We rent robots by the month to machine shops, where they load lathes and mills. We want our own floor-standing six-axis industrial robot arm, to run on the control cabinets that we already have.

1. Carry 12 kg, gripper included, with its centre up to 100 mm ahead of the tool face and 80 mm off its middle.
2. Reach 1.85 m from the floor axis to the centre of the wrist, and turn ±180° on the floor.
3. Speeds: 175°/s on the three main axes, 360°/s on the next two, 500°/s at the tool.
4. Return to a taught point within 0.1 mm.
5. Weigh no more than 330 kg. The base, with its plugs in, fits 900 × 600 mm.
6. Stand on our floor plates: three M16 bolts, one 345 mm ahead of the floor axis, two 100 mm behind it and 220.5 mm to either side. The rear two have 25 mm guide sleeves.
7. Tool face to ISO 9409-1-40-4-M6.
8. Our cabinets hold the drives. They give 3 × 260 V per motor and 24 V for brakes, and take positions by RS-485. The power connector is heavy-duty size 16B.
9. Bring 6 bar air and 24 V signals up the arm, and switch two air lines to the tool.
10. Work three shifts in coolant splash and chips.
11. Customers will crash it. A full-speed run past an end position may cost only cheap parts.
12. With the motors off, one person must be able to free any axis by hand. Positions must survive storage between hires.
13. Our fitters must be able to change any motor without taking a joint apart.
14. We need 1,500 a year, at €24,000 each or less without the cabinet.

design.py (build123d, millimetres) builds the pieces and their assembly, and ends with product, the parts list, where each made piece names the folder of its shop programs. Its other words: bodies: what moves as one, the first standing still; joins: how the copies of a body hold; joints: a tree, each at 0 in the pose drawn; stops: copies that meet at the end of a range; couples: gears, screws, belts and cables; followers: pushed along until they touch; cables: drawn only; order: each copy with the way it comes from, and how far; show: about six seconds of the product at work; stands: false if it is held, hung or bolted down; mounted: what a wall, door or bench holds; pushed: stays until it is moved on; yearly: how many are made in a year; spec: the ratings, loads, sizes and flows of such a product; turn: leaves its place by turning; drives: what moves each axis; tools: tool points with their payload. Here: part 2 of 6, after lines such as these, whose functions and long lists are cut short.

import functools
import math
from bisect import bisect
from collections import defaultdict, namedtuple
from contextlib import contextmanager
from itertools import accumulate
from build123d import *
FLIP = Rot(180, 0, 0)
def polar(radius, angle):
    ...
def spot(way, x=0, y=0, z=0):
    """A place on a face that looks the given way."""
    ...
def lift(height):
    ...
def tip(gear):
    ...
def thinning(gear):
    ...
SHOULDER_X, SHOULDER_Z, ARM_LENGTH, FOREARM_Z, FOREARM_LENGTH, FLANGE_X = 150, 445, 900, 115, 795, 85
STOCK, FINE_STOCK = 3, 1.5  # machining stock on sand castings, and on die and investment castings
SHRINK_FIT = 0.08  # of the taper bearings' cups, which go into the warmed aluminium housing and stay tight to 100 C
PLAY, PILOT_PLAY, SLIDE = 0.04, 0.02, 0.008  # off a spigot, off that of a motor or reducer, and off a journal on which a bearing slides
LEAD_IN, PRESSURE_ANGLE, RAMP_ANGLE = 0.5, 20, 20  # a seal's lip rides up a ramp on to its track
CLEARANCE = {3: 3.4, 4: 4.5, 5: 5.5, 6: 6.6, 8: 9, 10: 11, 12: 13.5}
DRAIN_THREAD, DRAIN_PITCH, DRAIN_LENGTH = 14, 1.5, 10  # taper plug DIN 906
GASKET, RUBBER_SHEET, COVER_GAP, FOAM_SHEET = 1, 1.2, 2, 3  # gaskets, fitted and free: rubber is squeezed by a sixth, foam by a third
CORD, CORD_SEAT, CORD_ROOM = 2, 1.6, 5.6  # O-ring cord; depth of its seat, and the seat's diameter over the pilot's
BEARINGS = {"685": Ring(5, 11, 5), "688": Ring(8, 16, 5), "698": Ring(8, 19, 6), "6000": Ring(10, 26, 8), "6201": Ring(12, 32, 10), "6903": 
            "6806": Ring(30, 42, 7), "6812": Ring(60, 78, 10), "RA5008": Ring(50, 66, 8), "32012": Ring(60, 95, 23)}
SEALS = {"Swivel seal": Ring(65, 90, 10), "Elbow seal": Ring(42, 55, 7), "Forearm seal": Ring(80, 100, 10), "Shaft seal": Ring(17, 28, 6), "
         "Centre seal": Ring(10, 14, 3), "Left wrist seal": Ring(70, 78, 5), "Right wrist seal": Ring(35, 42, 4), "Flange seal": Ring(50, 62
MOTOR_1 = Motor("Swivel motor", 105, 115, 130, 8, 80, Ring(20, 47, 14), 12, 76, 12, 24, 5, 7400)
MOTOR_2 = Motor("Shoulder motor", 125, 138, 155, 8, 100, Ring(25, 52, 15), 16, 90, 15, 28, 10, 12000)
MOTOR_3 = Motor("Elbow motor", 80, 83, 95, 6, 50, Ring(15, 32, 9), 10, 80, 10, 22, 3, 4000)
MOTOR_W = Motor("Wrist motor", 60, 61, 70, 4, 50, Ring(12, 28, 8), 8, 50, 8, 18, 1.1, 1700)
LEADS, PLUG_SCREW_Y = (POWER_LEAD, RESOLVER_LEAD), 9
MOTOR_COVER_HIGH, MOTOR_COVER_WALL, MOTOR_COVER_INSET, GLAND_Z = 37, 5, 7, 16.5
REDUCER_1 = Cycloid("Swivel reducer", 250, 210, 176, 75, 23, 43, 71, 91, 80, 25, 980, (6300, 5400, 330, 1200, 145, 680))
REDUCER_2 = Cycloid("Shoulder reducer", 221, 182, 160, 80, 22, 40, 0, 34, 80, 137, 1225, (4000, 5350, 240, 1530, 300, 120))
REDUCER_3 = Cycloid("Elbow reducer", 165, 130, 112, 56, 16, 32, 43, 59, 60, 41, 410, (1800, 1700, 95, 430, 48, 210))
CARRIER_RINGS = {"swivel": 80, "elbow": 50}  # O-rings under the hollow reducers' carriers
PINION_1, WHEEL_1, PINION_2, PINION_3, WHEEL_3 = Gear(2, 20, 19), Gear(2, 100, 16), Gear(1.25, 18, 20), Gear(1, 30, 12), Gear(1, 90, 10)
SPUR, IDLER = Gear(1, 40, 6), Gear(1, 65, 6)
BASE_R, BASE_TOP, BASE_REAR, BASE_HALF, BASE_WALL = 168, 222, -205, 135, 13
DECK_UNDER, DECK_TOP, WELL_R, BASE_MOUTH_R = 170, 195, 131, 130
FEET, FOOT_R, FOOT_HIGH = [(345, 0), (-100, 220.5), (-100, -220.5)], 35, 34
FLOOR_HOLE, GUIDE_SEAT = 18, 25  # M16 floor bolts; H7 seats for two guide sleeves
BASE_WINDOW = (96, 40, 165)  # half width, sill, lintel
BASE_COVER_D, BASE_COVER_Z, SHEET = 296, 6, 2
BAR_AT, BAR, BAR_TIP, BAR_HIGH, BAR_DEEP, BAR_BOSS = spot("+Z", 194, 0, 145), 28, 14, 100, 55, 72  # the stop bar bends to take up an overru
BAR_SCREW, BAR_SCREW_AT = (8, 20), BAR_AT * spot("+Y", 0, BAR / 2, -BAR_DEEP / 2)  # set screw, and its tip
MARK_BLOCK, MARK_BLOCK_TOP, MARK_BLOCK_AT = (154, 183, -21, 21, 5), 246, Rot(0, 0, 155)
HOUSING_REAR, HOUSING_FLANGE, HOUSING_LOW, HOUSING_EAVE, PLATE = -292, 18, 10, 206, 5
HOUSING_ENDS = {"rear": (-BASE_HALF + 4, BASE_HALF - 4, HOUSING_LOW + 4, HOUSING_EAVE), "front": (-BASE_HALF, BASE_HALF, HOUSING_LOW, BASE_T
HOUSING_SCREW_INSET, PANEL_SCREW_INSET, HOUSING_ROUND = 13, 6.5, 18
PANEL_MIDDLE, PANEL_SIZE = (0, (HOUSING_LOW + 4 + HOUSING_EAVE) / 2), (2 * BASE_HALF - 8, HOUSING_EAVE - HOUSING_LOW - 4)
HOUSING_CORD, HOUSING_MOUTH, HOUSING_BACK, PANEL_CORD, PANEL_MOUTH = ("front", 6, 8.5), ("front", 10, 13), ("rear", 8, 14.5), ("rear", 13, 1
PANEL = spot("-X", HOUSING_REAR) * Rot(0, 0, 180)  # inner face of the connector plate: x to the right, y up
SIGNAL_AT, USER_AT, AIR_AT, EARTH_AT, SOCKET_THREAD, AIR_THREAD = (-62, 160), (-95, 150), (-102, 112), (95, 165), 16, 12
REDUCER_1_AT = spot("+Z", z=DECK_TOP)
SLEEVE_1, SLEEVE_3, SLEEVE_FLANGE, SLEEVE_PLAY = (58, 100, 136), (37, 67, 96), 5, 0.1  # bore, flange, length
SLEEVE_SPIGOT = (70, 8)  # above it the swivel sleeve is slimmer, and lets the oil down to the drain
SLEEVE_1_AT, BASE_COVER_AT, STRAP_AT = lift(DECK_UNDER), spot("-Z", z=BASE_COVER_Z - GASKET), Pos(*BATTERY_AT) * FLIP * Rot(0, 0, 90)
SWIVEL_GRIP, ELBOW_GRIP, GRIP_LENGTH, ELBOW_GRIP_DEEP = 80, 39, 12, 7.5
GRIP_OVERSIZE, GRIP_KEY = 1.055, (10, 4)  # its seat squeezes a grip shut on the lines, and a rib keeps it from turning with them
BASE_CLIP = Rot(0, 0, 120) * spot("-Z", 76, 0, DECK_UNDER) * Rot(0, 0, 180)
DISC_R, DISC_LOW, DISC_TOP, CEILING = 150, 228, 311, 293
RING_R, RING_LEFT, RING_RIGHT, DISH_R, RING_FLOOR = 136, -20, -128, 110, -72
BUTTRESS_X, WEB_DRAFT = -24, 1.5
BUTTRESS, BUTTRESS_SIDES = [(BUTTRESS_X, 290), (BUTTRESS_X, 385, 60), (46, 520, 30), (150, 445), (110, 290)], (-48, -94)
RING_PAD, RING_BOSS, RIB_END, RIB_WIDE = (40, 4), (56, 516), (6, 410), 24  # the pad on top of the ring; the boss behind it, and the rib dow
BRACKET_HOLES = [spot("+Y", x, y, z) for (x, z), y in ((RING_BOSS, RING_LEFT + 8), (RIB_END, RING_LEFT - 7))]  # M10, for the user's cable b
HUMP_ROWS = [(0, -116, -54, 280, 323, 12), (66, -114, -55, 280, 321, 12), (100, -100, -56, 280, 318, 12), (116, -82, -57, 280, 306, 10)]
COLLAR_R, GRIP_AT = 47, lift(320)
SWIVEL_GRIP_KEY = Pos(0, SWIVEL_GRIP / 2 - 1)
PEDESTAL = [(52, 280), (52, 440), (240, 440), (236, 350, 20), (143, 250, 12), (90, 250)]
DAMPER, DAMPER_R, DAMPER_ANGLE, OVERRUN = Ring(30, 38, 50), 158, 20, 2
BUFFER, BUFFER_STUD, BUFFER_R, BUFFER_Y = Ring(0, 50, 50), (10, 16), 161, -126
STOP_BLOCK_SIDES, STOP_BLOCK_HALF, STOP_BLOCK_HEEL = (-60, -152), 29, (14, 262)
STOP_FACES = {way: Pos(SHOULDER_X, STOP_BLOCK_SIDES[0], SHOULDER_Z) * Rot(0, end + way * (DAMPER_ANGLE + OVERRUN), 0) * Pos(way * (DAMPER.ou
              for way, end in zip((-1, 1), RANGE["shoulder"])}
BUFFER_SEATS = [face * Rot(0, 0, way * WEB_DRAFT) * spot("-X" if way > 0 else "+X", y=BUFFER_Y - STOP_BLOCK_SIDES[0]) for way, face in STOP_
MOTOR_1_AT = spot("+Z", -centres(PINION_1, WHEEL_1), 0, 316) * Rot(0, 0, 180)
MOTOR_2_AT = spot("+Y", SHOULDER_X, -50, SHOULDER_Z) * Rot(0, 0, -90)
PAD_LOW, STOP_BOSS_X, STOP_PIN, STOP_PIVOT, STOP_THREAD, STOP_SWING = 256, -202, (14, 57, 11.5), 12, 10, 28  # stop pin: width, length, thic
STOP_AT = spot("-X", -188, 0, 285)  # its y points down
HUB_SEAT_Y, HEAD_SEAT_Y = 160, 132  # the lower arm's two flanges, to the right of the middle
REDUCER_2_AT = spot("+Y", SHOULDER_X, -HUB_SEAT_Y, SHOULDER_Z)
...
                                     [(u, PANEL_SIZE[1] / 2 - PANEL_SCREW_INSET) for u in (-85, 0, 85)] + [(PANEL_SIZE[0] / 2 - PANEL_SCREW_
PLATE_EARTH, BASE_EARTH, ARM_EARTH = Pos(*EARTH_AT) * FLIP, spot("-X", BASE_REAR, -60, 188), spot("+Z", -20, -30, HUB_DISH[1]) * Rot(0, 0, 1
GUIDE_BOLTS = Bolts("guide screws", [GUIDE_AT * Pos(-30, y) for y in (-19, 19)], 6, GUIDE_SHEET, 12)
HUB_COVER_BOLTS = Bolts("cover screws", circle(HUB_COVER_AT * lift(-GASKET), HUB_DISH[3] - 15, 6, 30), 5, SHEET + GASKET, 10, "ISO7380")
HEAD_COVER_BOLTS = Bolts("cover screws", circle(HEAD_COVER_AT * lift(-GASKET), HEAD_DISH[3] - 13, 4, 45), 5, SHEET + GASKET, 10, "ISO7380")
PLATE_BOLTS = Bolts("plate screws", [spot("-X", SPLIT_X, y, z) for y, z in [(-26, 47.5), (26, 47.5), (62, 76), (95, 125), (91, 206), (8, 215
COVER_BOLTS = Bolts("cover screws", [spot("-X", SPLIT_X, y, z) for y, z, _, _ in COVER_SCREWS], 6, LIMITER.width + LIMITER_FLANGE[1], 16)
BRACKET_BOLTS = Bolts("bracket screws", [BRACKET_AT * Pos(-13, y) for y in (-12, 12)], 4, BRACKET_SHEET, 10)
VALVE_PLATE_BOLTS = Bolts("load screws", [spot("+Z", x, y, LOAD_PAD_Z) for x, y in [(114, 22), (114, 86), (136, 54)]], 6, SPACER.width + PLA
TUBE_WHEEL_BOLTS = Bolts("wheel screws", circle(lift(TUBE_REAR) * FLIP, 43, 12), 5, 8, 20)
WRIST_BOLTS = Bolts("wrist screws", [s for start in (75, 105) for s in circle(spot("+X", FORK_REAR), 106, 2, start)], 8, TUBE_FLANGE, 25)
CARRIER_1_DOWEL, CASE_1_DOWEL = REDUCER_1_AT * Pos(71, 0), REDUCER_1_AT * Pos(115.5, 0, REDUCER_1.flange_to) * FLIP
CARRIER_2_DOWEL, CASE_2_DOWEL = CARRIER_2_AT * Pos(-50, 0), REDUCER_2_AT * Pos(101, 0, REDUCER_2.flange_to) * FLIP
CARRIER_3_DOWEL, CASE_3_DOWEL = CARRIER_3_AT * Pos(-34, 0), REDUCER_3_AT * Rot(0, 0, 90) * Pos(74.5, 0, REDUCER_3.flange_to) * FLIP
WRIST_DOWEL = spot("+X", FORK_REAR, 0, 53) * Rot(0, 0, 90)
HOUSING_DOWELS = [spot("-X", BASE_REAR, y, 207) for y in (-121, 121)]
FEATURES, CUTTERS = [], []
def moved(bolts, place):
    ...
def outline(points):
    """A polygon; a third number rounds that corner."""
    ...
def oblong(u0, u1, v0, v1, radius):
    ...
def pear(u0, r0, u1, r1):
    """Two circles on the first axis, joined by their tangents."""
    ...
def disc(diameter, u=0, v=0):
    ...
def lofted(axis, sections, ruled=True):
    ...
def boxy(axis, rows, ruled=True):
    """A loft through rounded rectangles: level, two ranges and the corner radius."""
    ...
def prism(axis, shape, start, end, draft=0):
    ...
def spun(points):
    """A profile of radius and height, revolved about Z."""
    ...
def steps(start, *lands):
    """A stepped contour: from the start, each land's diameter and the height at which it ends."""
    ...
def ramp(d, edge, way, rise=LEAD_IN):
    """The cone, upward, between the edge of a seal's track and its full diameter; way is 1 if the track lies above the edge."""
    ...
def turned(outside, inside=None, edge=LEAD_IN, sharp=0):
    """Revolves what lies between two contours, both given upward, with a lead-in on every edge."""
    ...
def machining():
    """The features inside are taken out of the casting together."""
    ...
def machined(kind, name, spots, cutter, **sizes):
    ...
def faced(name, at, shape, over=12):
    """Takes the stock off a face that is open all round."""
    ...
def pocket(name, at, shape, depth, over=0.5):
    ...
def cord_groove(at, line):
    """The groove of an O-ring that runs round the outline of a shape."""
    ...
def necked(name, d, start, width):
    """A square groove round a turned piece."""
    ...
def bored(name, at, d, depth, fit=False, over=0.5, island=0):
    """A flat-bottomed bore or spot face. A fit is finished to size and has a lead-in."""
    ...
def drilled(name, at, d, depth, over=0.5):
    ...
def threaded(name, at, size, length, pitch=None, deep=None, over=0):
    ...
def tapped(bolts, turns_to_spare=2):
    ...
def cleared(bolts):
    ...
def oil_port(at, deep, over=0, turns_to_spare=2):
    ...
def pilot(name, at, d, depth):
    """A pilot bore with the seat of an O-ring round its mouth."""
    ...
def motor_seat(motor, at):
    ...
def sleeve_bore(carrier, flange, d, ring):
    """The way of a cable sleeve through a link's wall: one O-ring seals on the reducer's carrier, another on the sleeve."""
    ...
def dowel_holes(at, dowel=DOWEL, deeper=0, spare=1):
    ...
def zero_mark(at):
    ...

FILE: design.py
def keyway(key, start, end):
    """A keyway right through a hub, on +X."""
    FEATURES.append(dict(kind="broach", key=key, start=start, end=end))
    add(Pos(0, -key.width / 2, start) * Solid.make_box(key.d / 2 + key.way, key.width, end - start), mode=Mode.SUBTRACT)


def holes(spots, d, depth):
    """Plain holes in a bought part, a moulding or a cut sheet."""
    add([s * lift(-depth) * Solid.make_cylinder(d / 2, depth) for s in spots], mode=Mode.SUBTRACT)


def folded(path, width, thickness):
    """A strip bent square along its middle line, with an inner radius of one thickness; it lies on z = 0."""
    with BuildSketch(Plane.XZ) as side:
        with BuildLine():
            FilletPolyline(*[(u, v + thickness / 2) for u, v in path], radius=1.5 * thickness)
        trace(line_width=thickness)
    extrude(side.sketch, amount=width / 2, both=True)


def flank(module, teeth, shift, radius, backlash):
    """Half the angle that an involute tooth covers at a radius."""
    pressure = math.radians(PRESSURE_ANGLE)
    roll = math.acos(min(1, module * teeth / 2 * math.cos(pressure) / radius))
    return math.degrees((math.pi / 2 + 2 * shift * math.tan(pressure) - backlash / module) / teeth + math.tan(pressure) - pressure - math.tan(roll) + roll)


def gap_side(module, teeth, shift, backlash):
    """One side of the gap between two teeth, about the first axis: the root's corner, then five points up the involute."""
    root, top = module * (teeth / 2 - 1.25 + shift), module * (teeth / 2 + 1.1 + shift)
    start = max(root, module * teeth / 2 * math.cos(math.radians(PRESSURE_ANGLE)))
    start = start if start > root + 0.15 else root
    return [(r, 180 / teeth - flank(module, teeth, shift, r, backlash)) for r in [root] + [start + (top - start) * f for f in (0, 0.15, 0.35, 0.65, 1)]]


def gap_edges(side, middle=0):
    """The flanks and the root of a gap."""
    a, b = ([polar(r, middle + way * angle) for r, angle in side] for way in (-1, 1))
    arcs = [a[:2:-1], a[3:0:-1], (a[0], polar(side[0][0], middle), b[0]), b[1:4], b[3:]]
    edges = [Edge.make_three_point_arc(*arc) for arc in arcs]
    return edges if side[0] == side[1] else edges[:2] + [Edge.make_line(a[1], a[0]), edges[2], Edge.make_line(b[0], b[1])] + edges[3:]


def toothed(gear, backlash):
    """The outline of a spur gear, with a tooth on +X."""
    side, pitch, edges = gap_side(gear.module, gear.teeth, gear.shift, backlash), 360 / gear.teeth, []
    top, angle = side[-1]
    for middle in [(k + 0.5) * pitch for k in range(gear.teeth)]:
        edges += gap_edges(side, middle) + [Edge.make_line(polar(top, middle + angle), polar(top, middle + pitch - angle))]
    return Wire(edges)


def hobbed(gear, start, backlash=None):
    """Spur teeth from the start upward."""
    backlash = backlash or thinning(gear)
    FEATURES.append(dict(kind="hob", gear=gear, start=start, backlash=backlash))
    add(lift(start) * Solid.extrude(Face(Wire.make_circle(tip(gear) / 2 + 1), [toothed(gear, backlash)]), (0, 0, gear.width)), mode=Mode.SUBTRACT)


def cone_point(gear, height, toe=False):
    """Radius and level of a point on a mitre gear's back cone or front cone, a height off the pitch cone. The apex is the origin."""
    distance = gear.module * gear.teeth / math.sqrt(2)
    share = (1 - toe * gear.width / distance) / math.sqrt(2)
    return round((distance + height) * share, 3), round((height - distance) * share, 3)


def mitre_teeth(gear):
    FEATURES.append(dict(kind="mitre", gear=gear))
    distance = gear.module * gear.teeth / math.sqrt(2)
    edges = gap_edges(gap_side(gear.module, gear.teeth * math.sqrt(2), 0, thinning(gear)))
    gap = Wire(edges + [Edge.make_line(edges[-1] @ 1, edges[0] @ 0)])
    ends = [Plane((0, 0, -gear.module * gear.teeth * share), (1, 0, 1), (-1, 0, 1)) * gap.scale(share) for share in (1.02, 0.98 - gear.width / distance)]
    cutter = Solid.make_loft(ends, True)
    add([Rot(0, 0, (k + 0.5) * 360 / gear.teeth) * cutter for k in range(gear.teeth)], mode=Mode.SUBTRACT)


def cross_section(x, y0, y1, z0, z1, n, mid, slope):
    """The outline across X at x: y0 to y1 wide at height mid, z0 to z1 high. n: 2 an ellipse, 3 full, 6 nearly square; (above, below) if they differ. Both halves lean in from mid by slope, the draft."""
    y, half, edges = (y0 + y1) / 2, (y1 - y0) / 2, []
    for high, power in zip((z1 - mid, z0 - mid), n if isinstance(n, tuple) else (n, n)):
        if abs(high) < 1e-6:
            edges.append(Edge.make_line((x, y1, mid), (x, y0, mid)))
            continue
        lean = min(slope * abs(high), 0.6 * half)
        turns = [k * math.pi / 400 for k in range(401)]
        rise = [abs(math.sin(t)) ** (2 / power) if 0 < k < 400 else 0 for k, t in enumerate(turns)]
        fine = [Vector(x, y + (half - lean * r) * math.copysign(abs(math.cos(t)) ** (2 / power), math.cos(t)), mid + high * r) for t, r in zip(turns, rise)]
        run = [0, *accumulate((b - a).length for a, b in zip(fine, fine[1:]))]
        spots = [(bisect(run, s := run[-1] * k / 12) - 1, s) for k in range(1, 12)]
        points = [fine[0], *(fine[i] + (fine[i + 1] - fine[i]) * ((s - run[i]) / (run[i + 1] - run[i])) for i, s in spots), fine[-1]]
        ways = [Vector(0, -lean, way * high).normalized() * (run[-1] / 12) for way in (1, -1)]
        edges.append(Edge.make_spline(points, ways, parameters=list(range(13)), scale=False))
    return Wire(edges)


def rounded(s, depth, how):
    """Rows that close the end s over depth: a "dome", a barrel about "y" or "z" (which narrows at its tip, for draft), or "flat" with an edge of that radius."""
    x, y0, y1, z0, z1, n, mid = s
    y, out = (y0 + y1) / 2, []
    for f in (0.12, 0.2, 0.3, 0.4, 0.5, 0.6, 0.7, 0.8, 0.87, 0.93, 0.97, 0.99, 1):
        fy, fz = {"dome": (f, f), "y": (1, f), "z": (f, 1 - (1 - f) ** 4 * 1.3), "flat": (1, 1)}[how]
        edge = abs(depth) * (1 - f) * (how == "flat")
        out.append((x + depth * (1 - math.sqrt(1 - f * f)), y + (y0 - y) * fy + edge, y + (y1 - y) * fy - edge, mid + (z0 - mid) * fz + edge, mid + (z1 - mid) * fz - edge, n, mid))
    return out


def even(rows):
    """Rows at even steps, on curves that pass through the given ones and never overshoot them: a loft through uneven sections bulges."""
    flat = [(*r[:5], *(r[5] if isinstance(r[5], tuple) else (r[5], r[5])), r[6]) for r in rows]
    steps = [math.hypot(b[0] - a[0], max(abs(v - u) for u, v in zip(a[1:5], b[1:5]))) for a, b in zip(flat, flat[1:])]
    rates = [[(v - u) / h for u, v in zip(a, b)] for a, b, h in zip(flat, flat[1:], steps)]
    slopes = [rates[0], *([2 * p * q / (p + q) if p * q > 0 else 0 for p, q in zip(a, b)] for a, b in zip(rates, rates[1:])), rates[-1]]
    out, count = [], min(max(round(sum(steps) / 15), 20), 40)
    for i in range(count):
        s, k = i * sum(steps) / (count - 1), 0
        while k < len(steps) - 1 and s > steps[k]:
            s, k = s - steps[k], k + 1
        t, h = s / steps[k], steps[k]
        r = [(1 + 2 * t) * (1 - t) ** 2 * a + t * (1 - t) ** 2 * h * p + t * t * (3 - 2 * t) * b + t * t * (t - 1) * h * q for a, b, p, q in zip(flat[k], flat[k + 1], slopes[k], slopes[k + 1])]
        out.append((*r[:5], (r[5], r[6]), r[7]))
    return out


def sculpted(rows, start, end, draft=2):
    """A smooth solid along X through rows; start and end give the depth and kind of each closed end."""
    rows = even(rounded(rows[0], *start) + rows[1:-1] + rounded(rows[-1], -end[0], end[1])[::-1])
    near = [(rows[max(k - 1, 0)], rows[min(k + 1, len(rows) - 1)]) for k in range(len(rows))]
    steep = [min(math.hypot(1, max(abs(b[1] - a[1]), abs(b[2] - a[2])) / (b[0] - a[0])), 4) for a, b in near]
    return Solid.make_loft([cross_section(*row, math.tan(math.radians(draft)) * s) for row, s in zip(rows, steep)])


# Castings and mouldings. Each has its skin, with the machining stock, the rooms that cores leave in it, and then its machining.
@functools.cache
def base_skin():
    with BuildPart() as skin:
        add(Rot(0, 0, 180) * spun([(0, -STOCK), (BASE_R, -STOCK), (BASE_R - 5, 198, 30), (DISC_R + 2, BASE_TOP, 10), (0, BASE_TOP)]))
        box = prism("Z", oblong(BASE_REAR - 6, -40, -BASE_HALF - 5, BASE_HALF + 5, 14), -STOCK, BASE_TOP - 2, 1.1)
        add(box.fillet(8, box.edges().group_by(Axis.Z)[-1]))
        for x, y in FEET:
            reach, toward = math.hypot(x, y), Rot(0, 0, math.degrees(math.atan2(y, x)))
            foot = prism("Z", pear(90, 98, reach, FOOT_R), -STOCK, FOOT_HIGH + STOCK, 3)
            add(toward * foot.fillet(6, foot.edges().group_by(Axis.Z)[-1]))
        x, _, seat = BAR_AT.position
        add(boxy("Z", [(20, 150, 322, -24, 24, 14), (seat - 10, 150, x + 30, -13, 13, 8)]))  # rib
        add(prism("Z", pear(150, BAR_BOSS / 2 + 12, x, BAR_BOSS / 2 + 3), 20, seat + STOCK, WEB_DRAFT))  # the stop bar's boss
        block = prism("Z", oblong(*MARK_BLOCK), BASE_TOP - 10, MARK_BLOCK_TOP, 2)
        add(MARK_BLOCK_AT * block.fillet(3, block.edges().group_by(Axis.Z)[-1]))
        add(spun([(0, DECK_TOP + 8), (WELL_R, DECK_TOP + 8, 4), (WELL_R + 2, BASE_TOP + 1), (0, BASE_TOP + 1)]), mode=Mode.SUBTRACT)
    return skin.part


@functools.cache
def base_room():
    half, sill, lintel = BASE_WINDOW
    inner = BASE_R - BASE_WALL
    with BuildPart() as room:
        add(spun([(0, -STOCK), (BASE_MOUTH_R, -STOCK), (BASE_MOUTH_R, 24, 4), (inner, 30, 8), (inner - 4, DECK_UNDER + 8, 16), (110, DECK_UNDER + 8, 10), (92, DECK_UNDER - STOCK, 4),
                  (31, DECK_UNDER - STOCK, 3), (31, DECK_TOP + 8), (0, DECK_TOP + 8)]))
        add(prism("X", oblong(-half, half, sill, lintel, 20), BASE_REAR - 20, -120))
        add(SWIVEL_DRAIN * prism("Z", oblong(-14, 14, -15, 20, 8), -80, 0), mode=Mode.SUBTRACT)  # metal round the drain
    return room.part


def make_base():
    with BuildPart() as base:
        add(base_skin())
        add(base_room(), mode=Mode.SUBTRACT)
        faced("feet", spot("-Z"), oblong(-220, 385, -260, 260, 5))
        bored("cover recess", spot("-Z"), BASE_COVER_D + 2, BASE_COVER_Z)
        bored("screw seat", spot("-Z", z=DECK_UNDER), 170, 0, over=4)
        soles = [spot("-Z", x, y) for x, y in FEET]
        bored("guide sleeve seats", soles[1:], GUIDE_SEAT, 12, fit=True)
        tapped(BASE_COVER_BOLTS)
        tapped(SLEEVE_1_BOLTS)
        tapped(clip_bolts(BASE_CLIP))
        bored("well", REDUCER_1_AT * lift(5), 2 * WELL_R - 8, 0, over=4)
        bored("carrier pilot", REDUCER_1_AT * lift(5), REDUCER_1.output, 5, fit=True)
        sleeve_bore(REDUCER_1_AT, SLEEVE_1_AT * FLIP, SLEEVE_SPIGOT[0], CARRIER_RINGS["swivel"])
        dowel_holes(CARRIER_1_DOWEL)
        bored("stop bar seat", BAR_AT, BAR + 12, 0, over=4)
        bored("stop bar", BAR_AT, BAR, BAR_DEEP, fit=True)
        threaded("stop bar screw", BAR_SCREW_AT * lift(BAR_SCREW[1] + 5), BAR_SCREW[0], BAR_SCREW[1] + 9)
        threaded("drain", SWIVEL_DRAIN, DRAIN_THREAD, DRAIN_LENGTH + 2 * DRAIN_PITCH, DRAIN_PITCH, BASE_R - 37)
        bored("well drain seats", WELL_DRAINS, WELL_DRAIN[0] + 6, 0, over=9)
        drilled("well drains", WELL_DRAINS, *WELL_DRAIN)
        zero_mark(MARK_BLOCK_AT * spot("+X", MARK_BLOCK[1], 0, MARK_BLOCK_TOP - 8))
        drilled("carrier screws", [s * FLIP for s in CARRIER_1_BOLTS.spots], CLEARANCE[12], CARRIER_1_BOLTS.grip + 1)
        feet = [spot("+Z", x, y, FOOT_HIGH) for x, y in FEET]
        bored("washer seats", feet, 36, 0, over=8)
        drilled("floor bolts", soles, FLOOR_HOLE, FOOT_HIGH + 4)
        faced("housing face", spot("-X", BASE_REAR), oblong(-145, 145, -BASE_TOP - 5, 5, 5))
        tapped(HOUSING_BOLTS)
        dowel_holes(HOUSING_DOWELS)
        tapped(earth_bolts(BASE_EARTH))
    return base.part


def housing_line(end, inset, clear):
    """An outline inside one end of the connector housing, with its corners cut off inside the screws."""
    _, half, low, high = HOUSING_ENDS[end]
    side = []
    for (y, z), edge, way in zip(corners(PANEL_MIDDLE, PANEL_SIZE, HOUSING_SCREW_INSET)[2:], (low + inset, high - inset), (1, -1)):
        cut = half - inset - y + way * (z - edge) + clear * math.sqrt(2)
        side += [(half - inset - cut, edge, 10), (half - inset, edge + way * cut, 10)][::way]
    return outline(side + [(-u, v, radius) for u, v, radius in side[::-1]])


@functools.cache
def connector_housing_skin():
    return boxy("X", [(HOUSING_REAR - FINE_STOCK, *HOUSING_ENDS["rear"], HOUSING_ROUND), (BASE_REAR + FINE_STOCK, *HOUSING_ENDS["front"], HOUSING_ROUND)])


@functools.cache
def connector_housing_room():
    (end, inset, clear), flange = PANEL_MOUTH, HOUSING_REAR + HOUSING_FLANGE
    with BuildPart() as room:
        add(lofted("X", [(flange, housing_line(*HOUSING_BACK)), (BASE_REAR + FINE_STOCK, housing_line(*HOUSING_MOUTH))]))
        add(lofted("X", [(HOUSING_REAR - FINE_STOCK, housing_line(*PANEL_MOUTH)), (flange, housing_line(end, inset - 0.5, clear - 0.5))]))
    return room.part


def make_connector_housing():
    with BuildPart() as housing:
        add(connector_housing_skin())
        add(connector_housing_room(), mode=Mode.SUBTRACT)
        faced("base face", spot("+X", BASE_REAR), oblong(-140, 140, 0, BASE_TOP, 5))
        cord_groove(spot("+X", BASE_REAR), housing_line(*HOUSING_CORD))
        dowel_holes([s * FLIP for s in HOUSING_DOWELS], deeper=1)
        faced("plate face", spot("-X", HOUSING_REAR), oblong(-140, 140, -BASE_TOP, 0, 5))
        cord_groove(PANEL, housing_line(*PANEL_CORD))
        cleared(HOUSING_BOLTS)
        tapped(PANEL_BOLTS)
    return housing.part


def stop_block():
    """The outline of the block between the two buffers."""
    edges = [(STOP_FACES[way] * lift(way * side * STOP_BLOCK_HALF)).position for way in STOP_FACES for side in (-1, 1)]
    return outline([(p.X, p.Z, 7) for p in edges] + [(*STOP_BLOCK_HEEL, 7)])


def buffer_room(way):
    """The notch that the disc leaves for a buffer, and for its bulge."""
    root, half = BUFFER_Y + STOP_BLOCK_HALF - STOP_BLOCK_SIDES[0], STOP_BLOCK_HALF + 4
    start = -way * root * math.tan(math.radians(WEB_DRAFT))
    return STOP_FACES[way] * prism("Y", oblong(*sorted((start, start - way * BUFFER.width / 2)), -half, half, 2), root, root - 60, -WEB_DRAFT)


@functools.cache
def frame_skin():
    shoulder = spot("+Y", SHOULDER_X, 0, SHOULDER_Z) * Rot(0, 0, 90)
    (motor_x, _, pad), collar, crown = MOTOR_1_AT.position, GRIP_AT.position.Z, SHOULDER_Z + RING_R
    half, right, dish = MOTOR_1.width / 2 + 5, RING_RIGHT - STOCK, MOTOR_2_AT.position.Y + STOCK
    with BuildPart() as skin:
        add(spun([(0, DISC_LOW - 6), (DISC_R - 48, DISC_LOW - 6), (DISC_R, DISC_LOW - 2), (DISC_R, DISC_TOP - 9, 22), (COLLAR_R + 1, DISC_TOP + 2), (COLLAR_R, collar), (0, collar)]))
        add(shoulder * spun([(0, right), (RING_R - 3, right, 5), (RING_R, RING_LEFT, 10), (0, RING_LEFT)]))
        top_pad = oblong(SHOULDER_X - RING_PAD[0] / 2, SHOULDER_X + RING_PAD[0] / 2, crown - 20, crown + RING_PAD[1], 8)
        reach = Vector(RIB_END) - Vector(RING_BOSS)
        rib = Pos(*RING_BOSS) * Rot(0, 0, math.degrees(math.atan2(reach.Y, reach.X))) * pear(0, RIB_WIDE / 2, reach.length, RIB_WIDE / 2)
        for shape, start, end in ((outline(PEDESTAL), RING_LEFT - 12, -91), (outline(BUTTRESS), *BUTTRESS_SIDES), (stop_block(), *STOP_BLOCK_SIDES),
                                  (top_pad, RING_LEFT - 2, RING_RIGHT + 4), (rib, -53, RING_LEFT - 7), (disc(RIB_WIDE + 6, *RING_BOSS), -50, RING_LEFT + 8)):
            web = prism("Y", shape, start, end, WEB_DRAFT)
            add(web.fillet(4, web.edges().group_by(Axis.Y)[0] + web.edges().group_by(Axis.Y)[-1]))
        add([buffer_room(way) for way in STOP_FACES], mode=Mode.SUBTRACT)
        for x0, x1, wide, low, high, corner in ((motor_x - half, motor_x + half, half, PAD_LOW, pad + STOCK, 6), (STOP_BOSS_X - STOCK, motor_x, 34, PAD_LOW + 4, 308, 12)):
            add(boxy("Y", [(y, x0 - grow, x1 + grow, low - grow, high + grow, corner) for y, grow in ((-wide, 0), (0, 1.5), (wide, 0))]))
        add(boxy("Y", [(0, 2, 72, 262, 320, 10), (128, 5, 68, 266, 315, 10), (143, 9, 62, 270, 300, 10)]))  # pad of the cable guide
        add(boxy("Y", HUMP_ROWS))
        add(shoulder * spun([(0, dish), (DISH_R - 10, dish, 6), (DISH_R, RING_LEFT + 1), (0, RING_LEFT + 1)]), mode=Mode.SUBTRACT)
        add(shoulder * spun([(0, right), (REDUCER_2.pilot / 2 - STOCK, right), (REDUCER_2.pilot / 2 - 5, RING_FLOOR - STOCK, 5), (0, RING_FLOOR - STOCK)]), mode=Mode.SUBTRACT)
    return skin.part


@functools.cache
def frame_room():
    r, neck = REDUCER_1.pilot / 2 - STOCK, SWIVEL_GRIP / 2 - STOCK
    with BuildPart() as room:
        add(spun([(0, DISC_LOW - 6), (r, DISC_LOW - 6), (r, CEILING - STOCK, 5), (neck, CEILING - STOCK, 3), (neck, DISC_TOP + 16), (0, DISC_TOP + 16)]))
        add(MOTOR_1_AT * Rot(0, 0, 180) * spun([(0, -46), (23, -46, 3), (23, -10, 3), (0, -10)]))
    return room.part


def stop_pocket():
    """The fan in which the stop pin swings."""
    half = STOP_PIN[0] / 2
    side = [tuple((Rot(0, 0, -STOP_SWING) * Pos(half, along)).position)[:2] for along in (14, 46)]
    side = [(side[0][0], -15, 6.5), side[0], (*side[1], 6.5)]
    return outline(side + [(-p[0], *p[1:]) for p in side[::-1]])


def make_frame():
    case_1, case_2 = REDUCER_1_AT * lift(REDUCER_1.flange_to) * FLIP, REDUCER_2_AT * lift(REDUCER_2.flange_to) * FLIP
    seal, right = SEALS["Swivel seal"], spot("-Y", SHOULDER_X, RING_RIGHT, SHOULDER_Z)
    with BuildPart() as frame:
        add(frame_skin())
        add(frame_room(), mode=Mode.SUBTRACT)
        with machining():
            faced("skirt", spot("-Z", z=DISC_LOW), disc(2 * DISC_R + 4))
            bored("flange recess", spot("-Z", z=DISC_LOW), REDUCER_1.flange + 4, case_1.position.Z - DISC_LOW)
            pilot("swivel reducer pilot", case_1, REDUCER_1.pilot, CEILING - case_1.position.Z)
            bored("seal seat", spot("-Z", z=CEILING), seal.outside, seal.width, fit=True)
            bored("grip seat", spot("-Z", z=CEILING + seal.width), SWIVEL_GRIP, GRIP_AT.position.Z - CEILING - seal.width + 1)
            dowel_holes([CASE_1_DOWEL, CASE_2_DOWEL])
            tapped(CASE_1_BOLTS)
            faced("ring", right, disc(2 * RING_R), over=STOCK + 1)
            bored("flange recess", right, REDUCER_2.flange + 4, case_2.position.Y - RING_RIGHT)
            pilot("shoulder reducer pilot", case_2, REDUCER_2.pilot, RING_FLOOR - case_2.position.Y)
            tapped(CASE_2_BOLTS)
            bored("shoulder motor face", MOTOR_2_AT, 186, 0, over=4)
            bored("shoulder motor pilot", spot("-Y", SHOULDER_X, RING_FLOOR, SHOULDER_Z), MOTOR_2.pilot, MOTOR_2_AT.position.Y - RING_FLOOR, fit=True)  # in one holding with the reducer's
            bored("O-ring seat", MOTOR_2_AT, MOTOR_2.pilot + CORD_ROOM, CORD_SEAT)
            tapped(motor_bolts(MOTOR_2, MOTOR_2_AT))
            oil_port(SHOULDER_PLUGS, 24)
            oil_port(SWIVEL_LEVEL, 44, over=12)
            pocket("swivel motor face", MOTOR_1_AT, oblong(-70, 70, -59, 59, 11), 0, over=9)
            motor_seat(MOTOR_1, MOTOR_1_AT)
            bored("pinion room", MOTOR_1_AT * lift(-4), tip(PINION_1) + 8, 45)
            oil_port(SWIVEL_FILLER, 16, over=6)
            bored("grip key", GRIP_AT * SWIVEL_GRIP_KEY, *GRIP_KEY)
            pocket("guide seat", GUIDE_AT, oblong(-62, 8, -46, 46, 11), 0, over=8)
            tapped(GUIDE_BOLTS)
            zero_mark([MARK_BLOCK_AT * spot("+X", DISC_R, 0, MARK_BLOCK_TOP + 4), spot("+X", SHOULDER_X + RING_R - 2.5, RING_RIGHT + 10, SHOULDER_Z)])
            tapped(clip_bolts(FRAME_CLIP))
            threaded("bracket holes", BRACKET_HOLES, 10, 15)
            pocket("stop pin fan", STOP_AT, stop_pocket(), 0, over=20)
            threaded("stop pin screw", STOP_AT, STOP_THREAD, 19)
            threaded("buffers", BUFFER_SEATS, BUFFER_STUD[0], BUFFER_STUD[1] + 3)
    return frame.part


def octagon(flats, diagonal, radius=4):
    a, b = flats / 2, diagonal / math.sqrt(2) - flats / 2
    return outline([(u, v, radius) for u, v in [(a, -b), (a, b), (b, a), (-b, a), (-a, b), (-a, -b), (-b, -a), (b, -a)]])


def motor_cover_skin(motor):
    bolts = motor_cover_bolts(motor, lift(-GASKET))
    with BuildPart() as skin:
        extrude(lift(-FINE_STOCK) * octagon(motor.width, motor.corners, 8), amount=MOTOR_COVER_HIGH + FINE_STOCK, taper=2)
        fillet(skin.edges().group_by(Axis.Z)[-1], 3)
        add([s * lift(bolts.grip) * Solid.make_cone(3.9, 4.2, 9) for s in bolts.spots], mode=Mode.SUBTRACT)
    return skin.part


def motor_cover_room(motor):
    wall, line, bolts = MOTOR_COVER_WALL, motor.corners / 2 - MOTOR_COVER_INSET, motor_cover_bolts(motor, Pos())
    with BuildPart() as room:
        extrude(lift(-FINE_STOCK) * octagon(motor.width - 2 * wall, motor.corners - 2 * wall, 6), amount=MOTOR_COVER_HIGH + FINE_STOCK - wall, taper=2)
        fillet(room.edges().group_by(Axis.Z)[-1], 3)
        column = prism("Z", pear(line, 5.8, line + 20, 5.8), MOTOR_COVER_HIGH, -FINE_STOCK, 1)
        add([Rot(0, 0, 45 + 90 * k) * column for k in range(4)], mode=Mode.SUBTRACT)
        add([s * lift(-FINE_STOCK) * Solid.make_cone(2.7, CLEARANCE[bolts.size] / 2, bolts.grip - GASKET + FINE_STOCK) for s in bolts.spots])
    return room.part


def gland_spot(motor, x=0):
    return spot("-Y", x, 1.5 - motor.width / 2, GLAND_Z)


def make_motor_cover(motor):
    with BuildPart() as cover:
        add(motor_cover_skin(motor))
        add(motor_cover_room(motor), mode=Mode.SUBTRACT)
        faced("rim", spot("-Z"), disc(1.2 * motor.corners))
        faced("gland face", gland_spot(motor), oblong(-40, 40, -20, 24, 1), over=2)
        for lead in LEADS:
            threaded(lead.gland.lower(), gland_spot(motor, lead.gland_x), lead.thread, 9, 1.5)
    return cover.part


def make_swivel_motor_cover():
    return make_motor_cover(MOTOR_1)


def make_shoulder_motor_cover():
    return make_motor_cover(MOTOR_2)


@functools.cache
def lower_arm_skin():
    with BuildPart() as skin:
        add(sculpted(ARM_ROWS, (HUB_R, "z"), (HEAD_R, "z")))
        for at, d, high in ARM_BOSSES:
            add(at * spun([(0, 0), (d / 2, 0), (d / 2 - 2, high, 3), (0, high)]))
        step = outline([(-140, 120), (ARM_STEP + 16, 120), (ARM_STEP, HUB_FACE - STOCK, 5), (-140, HUB_FACE - STOCK)])
        add(prism("Y", step, -140, 140), mode=Mode.SUBTRACT)
    return skin.part


@functools.cache
def lower_arm_room():
    with BuildPart() as room:
        add(sculpted(ROOM_ROWS, (12, "flat"), (12, "flat")))
        add([prism("X", oblong(*sides, 160, HUB_FACE + POST_DEEP + 6, 6), 100, 174) for sides in ((32, 120), (-120, -32))], mode=Mode.SUBTRACT)  # metal round the stop posts
        for x, (radius, floor, seat, cover) in ((0, HUB_DISH), (ARM_LENGTH, HEAD_DISH)):
            add(Pos(x, 0) * Rot(0, 0, 90) * spun([(0, floor + STOCK), (radius, floor + STOCK, 4), (radius + 1, seat + STOCK), (cover / 2 - 2, seat + STOCK), (cover / 2 - 3.5, 300), (0, 300)]))
        add(prism("X", oblong(-30, 30, 195, 232, 12), 60, 135))  # cable ways
        add(prism("X", oblong(-26, 26, 161, 196, 12), 790, 860))
        for x in OVALS:
            add(Pos(x, 0) * prism("Z", oval(-STOCK), 130, 160))
    return room.part


def oval(grow=0):
    reach = (OVAL[0] - OVAL[1]) / 2
    return pear(-reach, OVAL[1] / 2 + grow, reach, OVAL[1] / 2 + grow)

def make_lower_arm():
    head = spot("-Z", ARM_LENGTH, 0, HEAD_FACE)
    with BuildPart() as arm:
        add(lower_arm_skin())
        add(lower_arm_room(), mode=Mode.SUBTRACT)
        with machining():
            pocket("hub face", spot("-Z", z=HUB_FACE), oblong(-135, ARM_STEP - 8, -135, 135, 12), 0, over=4)
            pocket("flat at the gate", spot("-Z", 3 - HUB_R, 0, HUB_FACE), oblong(-24, 0, -45, 45, 11), 36)
            bored("shoulder pilot", spot("-Z", z=HUB_FACE), REDUCER_2.output, HUB_SEAT_Y - HUB_FACE, fit=True)
            bored("head face", head, 2 * HEAD_R + 30, 0, over=4)
            bored("elbow pilot", head, REDUCER_3.output, HEAD_SEAT_Y - HEAD_FACE, fit=True)
            ovals = [spot("-Z", x, 0, OVAL_SEAT) for x in OVALS]
            pocket("plug seats", ovals, oval(3.5), 0, over=4)
            pocket("plug holes", ovals, oval(), 10)
            for end, x, (radius, floor, seat, cover) in (("hub", 0, HUB_DISH), ("head", ARM_LENGTH, HEAD_DISH)):
                bored(f"{end} cover seat", spot("+Z", x, 0, seat), cover + 2, 0, over=45)
                bored(f"{end} screw seat", spot("+Z", x, 0, floor), 2 * radius - 10, 0, over=4)
            sleeve_bore(CARRIER_3_AT, SLEEVE_3_AT * FLIP, SEALS["Elbow seal"].bore, CARRIER_RINGS["elbow"])
            dowel_holes([CARRIER_2_DOWEL, CARRIER_3_DOWEL], spare=0)
            zero_mark([spot("-Y", 0, -HUB_R, ARM_PARTING - 6), spot("+Y", ARM_LENGTH, HEAD_R, ARM_PARTING - 14)])
            for bolts in (CARRIER_2_BOLTS, CARRIER_3_BOLTS):
                drilled(bolts.name, [s * FLIP for s in bolts.spots], CLEARANCE[bolts.size], bolts.grip + 1)
            bored("stop posts", ARM_DAMPERS, DAMPER.bore, POST_DEEP, fit=True)
            for bolts in (HUB_COVER_BOLTS, HEAD_COVER_BOLTS, SLEEVE_3_BOLTS, clip_bolts(HUB_CLIP, SHORT_SPACER), earth_bolts(ARM_EARTH)):
                tapped(bolts)
    return arm.part


def make_oval_plug():
    with BuildPart() as plug:
        extrude(oval(3), amount=3)
        fillet(plug.edges().group_by(Axis.Z)[-1], 1.5)
        extrude(oval(0.3), amount=-7.5)
        extrude(lift(-7.5) * oval(0.8), amount=3.5, dir=(0, 0, -1), taper=25)  # barb
        extrude(oval(-2.5), amount=-11, mode=Mode.SUBTRACT)
    return plug.part


def tongue(radius, end=SPLIT_X + 8):
    """An outline round axis 3 that widens by its draft toward the gearbox."""
    u, v = polar(radius, 90 + COVER_DRAFT)
    high = v + (end - u) * math.tan(math.radians(COVER_DRAFT))
    with BuildSketch() as sketch:
        with BuildLine():
            ThreePointArc((u, v), (-radius, 0), (u, -v))
            Polyline((u, -v), (end, -high), (end, high), (u, v))
        make_face()
    return sketch.face()


def elbow_cheek(grow=0, right=CHEEK_RIGHT):
    parting = SPLIT_X - FINE_STOCK
    plan = outline([(-100, right - 1), (parting, right - 5), (parting, CHEEK_LEFT + 2 + grow), (-100, CHEEK_LEFT - 2 + grow)])
    return prism("Y", tongue(CHEEK_R + grow, parting), -150, -60) & prism("Z", plan, -110, 110)


@functools.cache
def elbow_housing_skin():
    parting = SPLIT_X - FINE_STOCK
    with BuildPart() as skin:
        add(boxy("X", GEARBOX_ROWS, ruled=False))
        add(boxy("X", APRON_ROWS))
        add(elbow_cheek())
        for x, y, z in [s.position for s in ELBOW_DAMPERS]:  # pads round the stop posts
            wall = ELBOW_DAMPER.bore / 2 + POST_WALL
            add(boxy("X", [(parting, y - 4.5, -70, z - wall - 2, z + wall + 2, 4), (x + wall, y - 2.5, -72, z - wall, z + wall, 4)]))
        add(boxy("X", [(-8, -112, -88, -CHEEK_R - 17, -86, 5), (parting, -114, -86, -CHEEK_R - 21, -86, 5)]))  # rib under the cheek
        add(boxy("X", [(parting, CHEEK_RIGHT - 5.5, -60, -96, 96, 1), (128, CHEEK_RIGHT + 1, -62, -88, 92, 10), (165, -92, -66, 30, 84, 10)]))
        boss = outline([(-60, -90), (parting, -90), (parting, BOSS_Y + 4.5), (-60, BOSS_Y + 1.5)])
        add(prism("Y", tongue(BOSS_R, parting), -100, -30) & prism("Z", boss, -110, 110))
        add(prism("X", oblong(-108, -64, -56, 27, 10), 170, parting + 0.5, COVER_DRAFT), mode=Mode.SUBTRACT)
    return skin.part


@functools.cache
def elbow_housing_room():
    """The oil bath of the wrist drives, which reaches forward round the bearing tube, the bore of the nose, and the dry pocket below."""
    parting = SPLIT_X - FINE_STOCK
    with BuildPart() as room:
        add(boxy("X", BATH_ROWS))
        add([ROLL_AXIS * prism("Z", disc(2 * NOSE_R), CHAMBER_X, NOSE_X), LAY_AXIS * prism("Z", disc(44), CHAMBER_X, NOSE_X), prism("X", oblong(-35, 35, 0, 90, 2), CHAMBER_X, NOSE_X)], mode=Mode.SUBTRACT)
        wall = ELBOW_DAMPER.bore / 2 + POST_WALL
        for (x, y, z), end in zip([s.position for s in ELBOW_DAMPERS], (10, 240)):  # metal round the stop posts
            add(prism("Y", oblong(100, x + wall, min(z - wall, end), max(z + wall, end), 14), -100, y + ELBOW_POST_DEEP + POST_WALL), mode=Mode.SUBTRACT)
        add(ROLL_AXIS * Rot(0, 0, -90) * spun([(0, parting), *steps(parting, (BATH_MOUTH - 2 * STOCK, BATH_ROWS[0][0]), (2 * CHAMBER_R, CHAMBER_X)), (41.5, CHAMBER_X), (39, NOSE_X + FINE_STOCK), (0, NOSE_X + FINE_STOCK)]))
        add([LAY_AXIS * prism("Z", disc(2 * LAY_ROOM_R), parting, LAY_PINION_X + 3), MOTOR_AXES["roll"] * prism("Z", disc(ROLL_PINION_WAY), parting, LAY_PINION_X)])
        add(boxy("X", [(parting, -36, 146, -80, 24, 14), (114, -35, 145, -79, 23, 14)]))
        add(boxy("X", [(114, -35, 145, -44, 23, 14), (136, -30, 88, -14, 20, 12)]))
    return room.part


@functools.cache
def elbow_reducer_room():
    r, face = REDUCER_3.pilot / 2 - 3, HEAD_SEAT_Y - REDUCER_3.flange_to
    with BuildPart() as room:
        add(spot("-Y") * spun([(0, 2 - BOSS_FLOOR), (45, 2 - BOSS_FLOOR, 3), (45, face - 11, 3), (r, face - 11, 3), (r, face + 2), (81, face + 2, 3), (82, 130), (0, 130)]))
        add(MOTOR_3_AT * spun([(0, -28), (15, -28, 3), (15, -6, 3), (0, -6)]))
    return room.part


def make_elbow_housing():
    case = REDUCER_3_AT * lift(REDUCER_3.flange_to) * FLIP
    taper, lay, seal, nose_seal = BEARINGS["32012"], BEARINGS["6000"], SEALS["Elbow seal"], SEALS["Forearm seal"]
    wall = BATH_ROWS[0][0] + STOCK - SPLIT_X
    with BuildPart() as housing:
        add(elbow_housing_skin())
        add([elbow_housing_room(), elbow_reducer_room()], mode=Mode.SUBTRACT)
        with machining():
            faced("cheek", spot("-Y", y=CHEEK_RIGHT), oblong(-95, 135, -100, 100, 2))
            bored("flange recess", case, REDUCER_3.flange + 3, 0, over=22)
            pilot("reducer pilot", case, REDUCER_3.pilot, 13)
            bored("gear room", spot("-Y", y=BOSS_FLOOR), tip(WHEEL_3) + 4, 0, over=30)
            bored("seal seat", spot("-Y", y=BOSS_FLOOR), seal.outside, seal.width, fit=True)
            bored("cable way", spot("-Y", y=BOSS_FLOOR + seal.width), SLEEVE_3[0], 4)
            dowel_holes(CASE_3_DOWEL)
            threaded(CASE_3_BOLTS.name, CASE_3_BOLTS.spots, CASE_3_BOLTS.size, 21, deep=23)
            bored("damper seats", ELBOW_DAMPERS, ELBOW_DAMPER.outside + 2, 0, over=8)
            bored("stop posts", ELBOW_DAMPERS, ELBOW_DAMPER.bore, ELBOW_POST_DEEP, fit=True)
            faced("cover face", spot("-X", SPLIT_X) * Rot(0, 0, 180), outline([(-190, -110), (-CHEEK_LEFT - 3, -110), (-CHEEK_LEFT - 3, -59, 26), (-BOSS_Y - 5.5, -59), (-BOSS_Y - 5.5, 59), (-CHEEK_LEFT - 3, 59, 26), (-CHEEK_LEFT - 3, 96), (140, 96), (140, 255), (-190, 255)]), over=2)
            machined("mouth", "bath mouth", ROLL_AXIS * lift(SPLIT_X) * FLIP, prism("Z", disc(BATH_MOUTH), 1, -wall), d=BATH_MOUTH, depth=wall)
            bored("lay shaft bearing", LAY_AXIS * lift(CHAMBER_X) * FLIP, lay.outside, lay.width + 1, fit=True)
            bored("relief", LAY_AXIS * lift(CHAMBER_X + 1 + lay.width) * FLIP, lay.outside - 6, 1)
            bored("rear bearing", ROLL_AXIS * lift(CHAMBER_X) * FLIP, taper.outside - SHRINK_FIT, REAR_BEARING_X + taper.width - CHAMBER_X, fit=True)
            tapped(PLATE_BOLTS)
            tapped(COVER_BOLTS)
            dowel_holes(PLATE_DOWELS)
            faced("nose", ROLL_AXIS * lift(NOSE_X), disc(136))
            bored("seal seat", ROLL_AXIS * lift(NOSE_X), nose_seal.outside, nose_seal.width, fit=True)
            bored("front bearing", ROLL_AXIS * lift(NOSE_X - nose_seal.width), taper.outside - SHRINK_FIT, NOSE_X - nose_seal.width - FRONT_BEARING_X, fit=True)
            bored("gland seats", USER_PORTS, 26, 0, over=18)
            threaded("glands", USER_PORTS, SOCKET_THREAD, 15, 1.5)
            faced("motor face", spot("+Y", y=BOSS_Y), oblong(-60, SPLIT_X, -62, 62, 0.5), over=9.5)
            motor_seat(MOTOR_3, MOTOR_3_AT)
            bored("pinion room", MOTOR_3_AT * lift(-4), tip(PINION_3) + 2, 26)
            oil_port(ELBOW_PLUGS, 18)
            bored("grip seat", spot("+Y", y=BOSS_Y), ELBOW_GRIP, ELBOW_GRIP_DEEP)
            bored("grip key", ELBOW_GRIP_KEY, *GRIP_KEY)
            zero_mark([spot("-X", -CHEEK_R, CHEEK_RIGHT + 7), spot("-Y", NOSE_X - 7, -66, FOREARM_Z)])
            tapped(BRACKET_BOLTS)
            for x, *sides in LOAD_PADS:
                pocket("load pad", spot("+X", x), oblong(*sides, LOAD_PAD_Z, LOAD_PAD_Z + 30, 11), 0, over=LOAD_PAD_END - x)
            tapped(VALVE_PLATE_BOLTS)
            oil_port(ELBOW_FILLER, 24)
    return housing.part


@functools.cache
def motor_plate_skin():
    with BuildPart() as skin:
        add(prism("X", outline(PLATE_OUTLINE), SPLIT_X + FINE_STOCK, MOTOR_FACE_X - FINE_STOCK, COVER_DRAFT))
        for axis in ("bend", "turn"):
            add(MOTOR_AXES[axis] * spun([(0, MOTOR_FACE_X - 2), (20.5, MOTOR_FACE_X - 2), (19.5, SPLIT_X + 2), (0, SPLIT_X + 2)]), mode=Mode.SUBTRACT)
    return skin.part


def make_motor_plate():
    with BuildPart() as plate:
        add(motor_plate_skin())
        with machining():
            faced("housing face", spot("+X", SPLIT_X), oblong(-91, 111, 36, 227, 5))
            cord_groove(PLATE_CORD_AT, pear(*PLATE_CORD))
            for at, bearing, room in ((LAY_AXIS, BEARINGS["6000"], 0), (ROLL_AXIS, BEARINGS["698"], CENTRE_FLOAT)):
                bored("bearing seat", at * lift(SPLIT_X), bearing.outside, bearing.width + room, fit=True)
            bored("relief", LAY_AXIS * lift(SPLIT_X - BEARINGS["6000"].width), BEARINGS["6000"].outside - 5, 1)
            dowel_holes([s * FLIP for s in PLATE_DOWELS], deeper=1)
            faced("motor face", spot("-X", MOTOR_FACE_X), oblong(-91, 111, -227, -36, 5))
            for axis, at in WRIST_MOTORS.items():
                motor_seat(MOTOR_W, at)
                bored("pinion way", at * lift(-4), ROLL_PINION_WAY if axis == "roll" else tip(SPUR) + 2, MOTOR_PLATE - 3.5)
            cleared(PLATE_BOLTS)
            oil_port(ELBOW_DRAIN, MOTOR_PLATE + 0.5)
    return plate.part


def lobe(profile, sides, blend, inset):
    """One lobe of the elbow cover, or with an inset the room in it."""
    lean, (flare, skirt) = math.tan(math.radians(COVER_DRAFT)), SKIRT
    side = outline(profile)
    if inset:
        side = outline([(SPLIT_X if v.X > 90 else v.X, v.Y) for v in [e.position_at(0) for e in side.outer_wire().offset_2d(-inset, Kind.INTERSECTION).order_edges()]])
    walls = [[(SPLIT_X, y + way * (inset - flare)), (SPLIT_X - skirt, y + way * (inset + skirt * lean), 40 + inset), (SPLIT_X - 210, y + way * (inset + 210 * lean))] for y, way in zip(sides, (1, -1))]
    with BuildPart() as solid:
        add(prism("Y", side, -200, 200))
        add(prism("Z", outline(walls[0] + walls[1][::-1]), -200, 300), mode=Mode.INTERSECT)
        (x, z), radius = blend
        fillet(solid.edges().filter_by(Axis.Y).sort_by_distance((x, 0, z))[0], radius - inset)
        smooth = solid.edges().filter_by(Axis.Y).sort_by_distance((x, 0, z))[:2]
        fillet([e for e in solid.edges() if e not in smooth and (e.center().X < 0 or e.bounding_box().size.X > 1)], COVER_ROUND - inset)
        split(bisect_by=Plane.YZ.offset(SPLIT_X - COVER_GAP), keep=Keep.BOTTOM)
    return solid.part


def screw_notch(y, z, way, length, grow):
    """The notch or channel in which one of the cover's screws sits."""
    floor, flare = SPLIT_X - COVER_GAP - COVER_LUG, length / 50
    ends = [(SPLIT_X if grow else floor, -6 - grow, 7 + grow), (floor - length, -6 - flare - grow, 7 + flare + grow)]
    return Pos(0, y, z) * Rot(way, 0, 0) * boxy("X", [(x, inner, 40, -half, half, 6 + grow) for x, inner, half in ends])


@functools.cache
def elbow_cover_skin(inset=0):
    rim, outer = SPLIT_X - COVER_GAP, COVER_CORNER + COVER_WALL
    with BuildPart() as skin:
        add(lobe(UPPER_LOBE, UPPER_SIDES, UPPER_BLEND, inset))
        add(lobe(LOWER_LOBE, LOWER_SIDES, LOWER_BLEND, inset))
        fillet([e for e in skin.edges(Select.NEW) if e.center().X < rim - 0.01], COVER_CORNER + inset)
        for *place, length in COVER_SCREWS:
            add(screw_notch(*place, length, inset), mode=Mode.SUBTRACT)
            floor, radius = (rim, COVER_CORNER) if inset else (rim - COVER_LUG, outer if length > 2 * SKIRT[1] else COVER_CORNER)
            fillet([e for e in skin.edges(Select.NEW) if e.center().X < floor - 0.01], radius)
    return skin.part


def cheek_opening(gap=COVER_GAP):
    return elbow_cheek(gap, -140)


@functools.cache
def make_elbow_cover():
    with BuildPart() as cover:
        add(elbow_cover_skin())
        add(elbow_cover_skin(COVER_WALL), mode=Mode.SUBTRACT)
        add(cheek_opening(), mode=Mode.SUBTRACT)
        holes([s * lift(COVER_BOLTS.grip) for s in COVER_BOLTS.spots], LIMITER.outside + 0.2, COVER_BOLTS.grip)
    return cover.part


def make_cheek_seal():
    """A foam strip along the edge of the cover's opening, as thick as it is before the cheek squeezes it."""
    with BuildPart() as strip:
        add(elbow_cover_skin() & cheek_opening())
        add([elbow_cover_skin(COVER_WALL), cheek_opening(COVER_GAP - FOAM_SHEET)], mode=Mode.SUBTRACT)
    return strip.part


def make_gasket(part, way, thickness=RUBBER_SHEET):
    """A flat gasket with the outline of the part's joint face, as thick as it is before it is squeezed."""
    joint = (spot(way).inverse() * part).faces().filter_by(Plane.XY).sort_by(Axis.Z)[-1]
    with BuildPart() as gasket:
        extrude(lift(-joint.center().Z) * joint, amount=thickness, dir=(0, 0, 1))
    return gasket.part


def make_swivel_motor_gasket():
    return make_gasket(make_swivel_motor_cover(), "-Z")


def make_shoulder_motor_gasket():
    return make_gasket(make_shoulder_motor_cover(), "-Z")


def make_cover_gasket():
    return make_gasket(make_elbow_cover(), "+X", FOAM_SHEET)


def forearm_contours(stock):
    """Outer and inner contour of the forearm tube: as cast, or without stock as turned."""
    journal, track, flange = BEARINGS["32012"], SEALS["Forearm seal"].bore, TUBE_FRONT - TUBE_FLANGE
    shoulder, barrel = FRONT_BEARING_X + journal.width, TUBE_SKIN[-1][0]
    room = [(12, 222, 20), (34, 280, 30), (33, 380)]
    if stock:
        rear, front, r = TUBE_REAR - stock, TUBE_FRONT + stock + TUBE_FACE_DRAFT, journal.bore / 2 + stock
        return ([(r, rear + 0.7), (r, shoulder - stock, 3), (track / 2 + stock, shoulder - stock + 1), (track / 2 + stock, NOSE_X - 1, 3), (TUBE_SKIN[0][0], NOSE_X + 0.5), *TUBE_SKIN,
                 (barrel, flange - stock, 2), (TUBE_FLANGE_D / 2 + stock, flange - stock + 2), (TUBE_FLANGE_D / 2 + stock, TUBE_FRONT + stock - 1)], [(12, rear), *room, (33, front)])
    outside = steps(TUBE_REAR, (TUBE_PILOT - PLAY, TUBE_THREAD_X), (LOCKNUT.bore, REAR_BEARING_X), (TUBE_JOURNAL, shoulder), (track - 8, shoulder + 1))
    outside += ramp(track - PLAY, shoulder + 1, 1) + [((track - PLAY) / 2, NOSE_X + 2)]
    bearing, seal = BEARINGS["6903"], SEALS["Tube seal"]
    seats = steps(TUBE_REAR, (bearing.outside, TUBE_REAR + bearing.width), (seal.outside, TUBE_SEAL_X))
    return (outside + [(TUBE_SKIN[0][0], NOSE_X + 2), *TUBE_SKIN, (barrel, flange)] + steps(flange, (TUBE_FLANGE_D, TUBE_FRONT)),
            seats + [(12, TUBE_SEAL_X), *room, (33, TUBE_FRONT - CARRIER_DEEP)] + steps(TUBE_FRONT - CARRIER_DEEP, (CARRIER_D, TUBE_FRONT)))


def make_forearm_tube():
    with BuildPart() as tube:
        turned(*forearm_contours(0), sharp=TUBE_JOURNAL)
        necked("thread relief", *TUBE_RELIEF)
        tapped(TUBE_WHEEL_BOLTS)
        wrist = TOOL_AXIS.inverse() * Pos(FOREARM_LENGTH, 0)
        tapped(moved(WRIST_BOLTS, wrist), 5)
        dowel_holes(wrist * WRIST_DOWEL, spare=0)
        zero_mark(spot("-X", -TUBE_SKIN[0][0], 0, NOSE_X + 6.5))
    return tube.part


def cheek(inset=0):
    return pear(ROOT_X, ROOT_R - inset, 0, FORK_R - inset)


@functools.cache
def fork_skin():
    with BuildPart() as skin:
        add(prism("Y", cheek(), -FORK_HALF - FINE_STOCK, FORK_HALF + FINE_STOCK))
        rear, flange = FORK_REAR - FINE_STOCK, FORK_REAR + TUBE_FLANGE + FINE_STOCK
        add(TOOL_AXIS * spun([(0, rear), (NECK_R, rear), (NECK_R, FORK_REAR + 27, 10), (40, ROOT_X - 4), (0, ROOT_X - 4)]))
        add(prism("X", disc(TUBE_FLANGE_D), rear, flange) & prism("X", oblong(-NECK_R - 0.5, NECK_R + 0.5, -70, 70, 1), rear, flange))
    return skin.part


def fork_rooms():
    """The gap between the cheeks, the bore of the root, and the two gear cases."""
    gap = prism("Z", oblong(THROAT_X, 110, -FORK_GAP, FORK_GAP, 10), -70, 70)
    root = prism("X", disc(CARRIER_PILOT - 3), FORK_REAR - 50, ROOT_X + 17)
    return [gap, root] + [prism("Y", cheek(FORK_RIM + 1), side * (FORK_FLOOR + 1), side * 70) for side in (1, -1)]
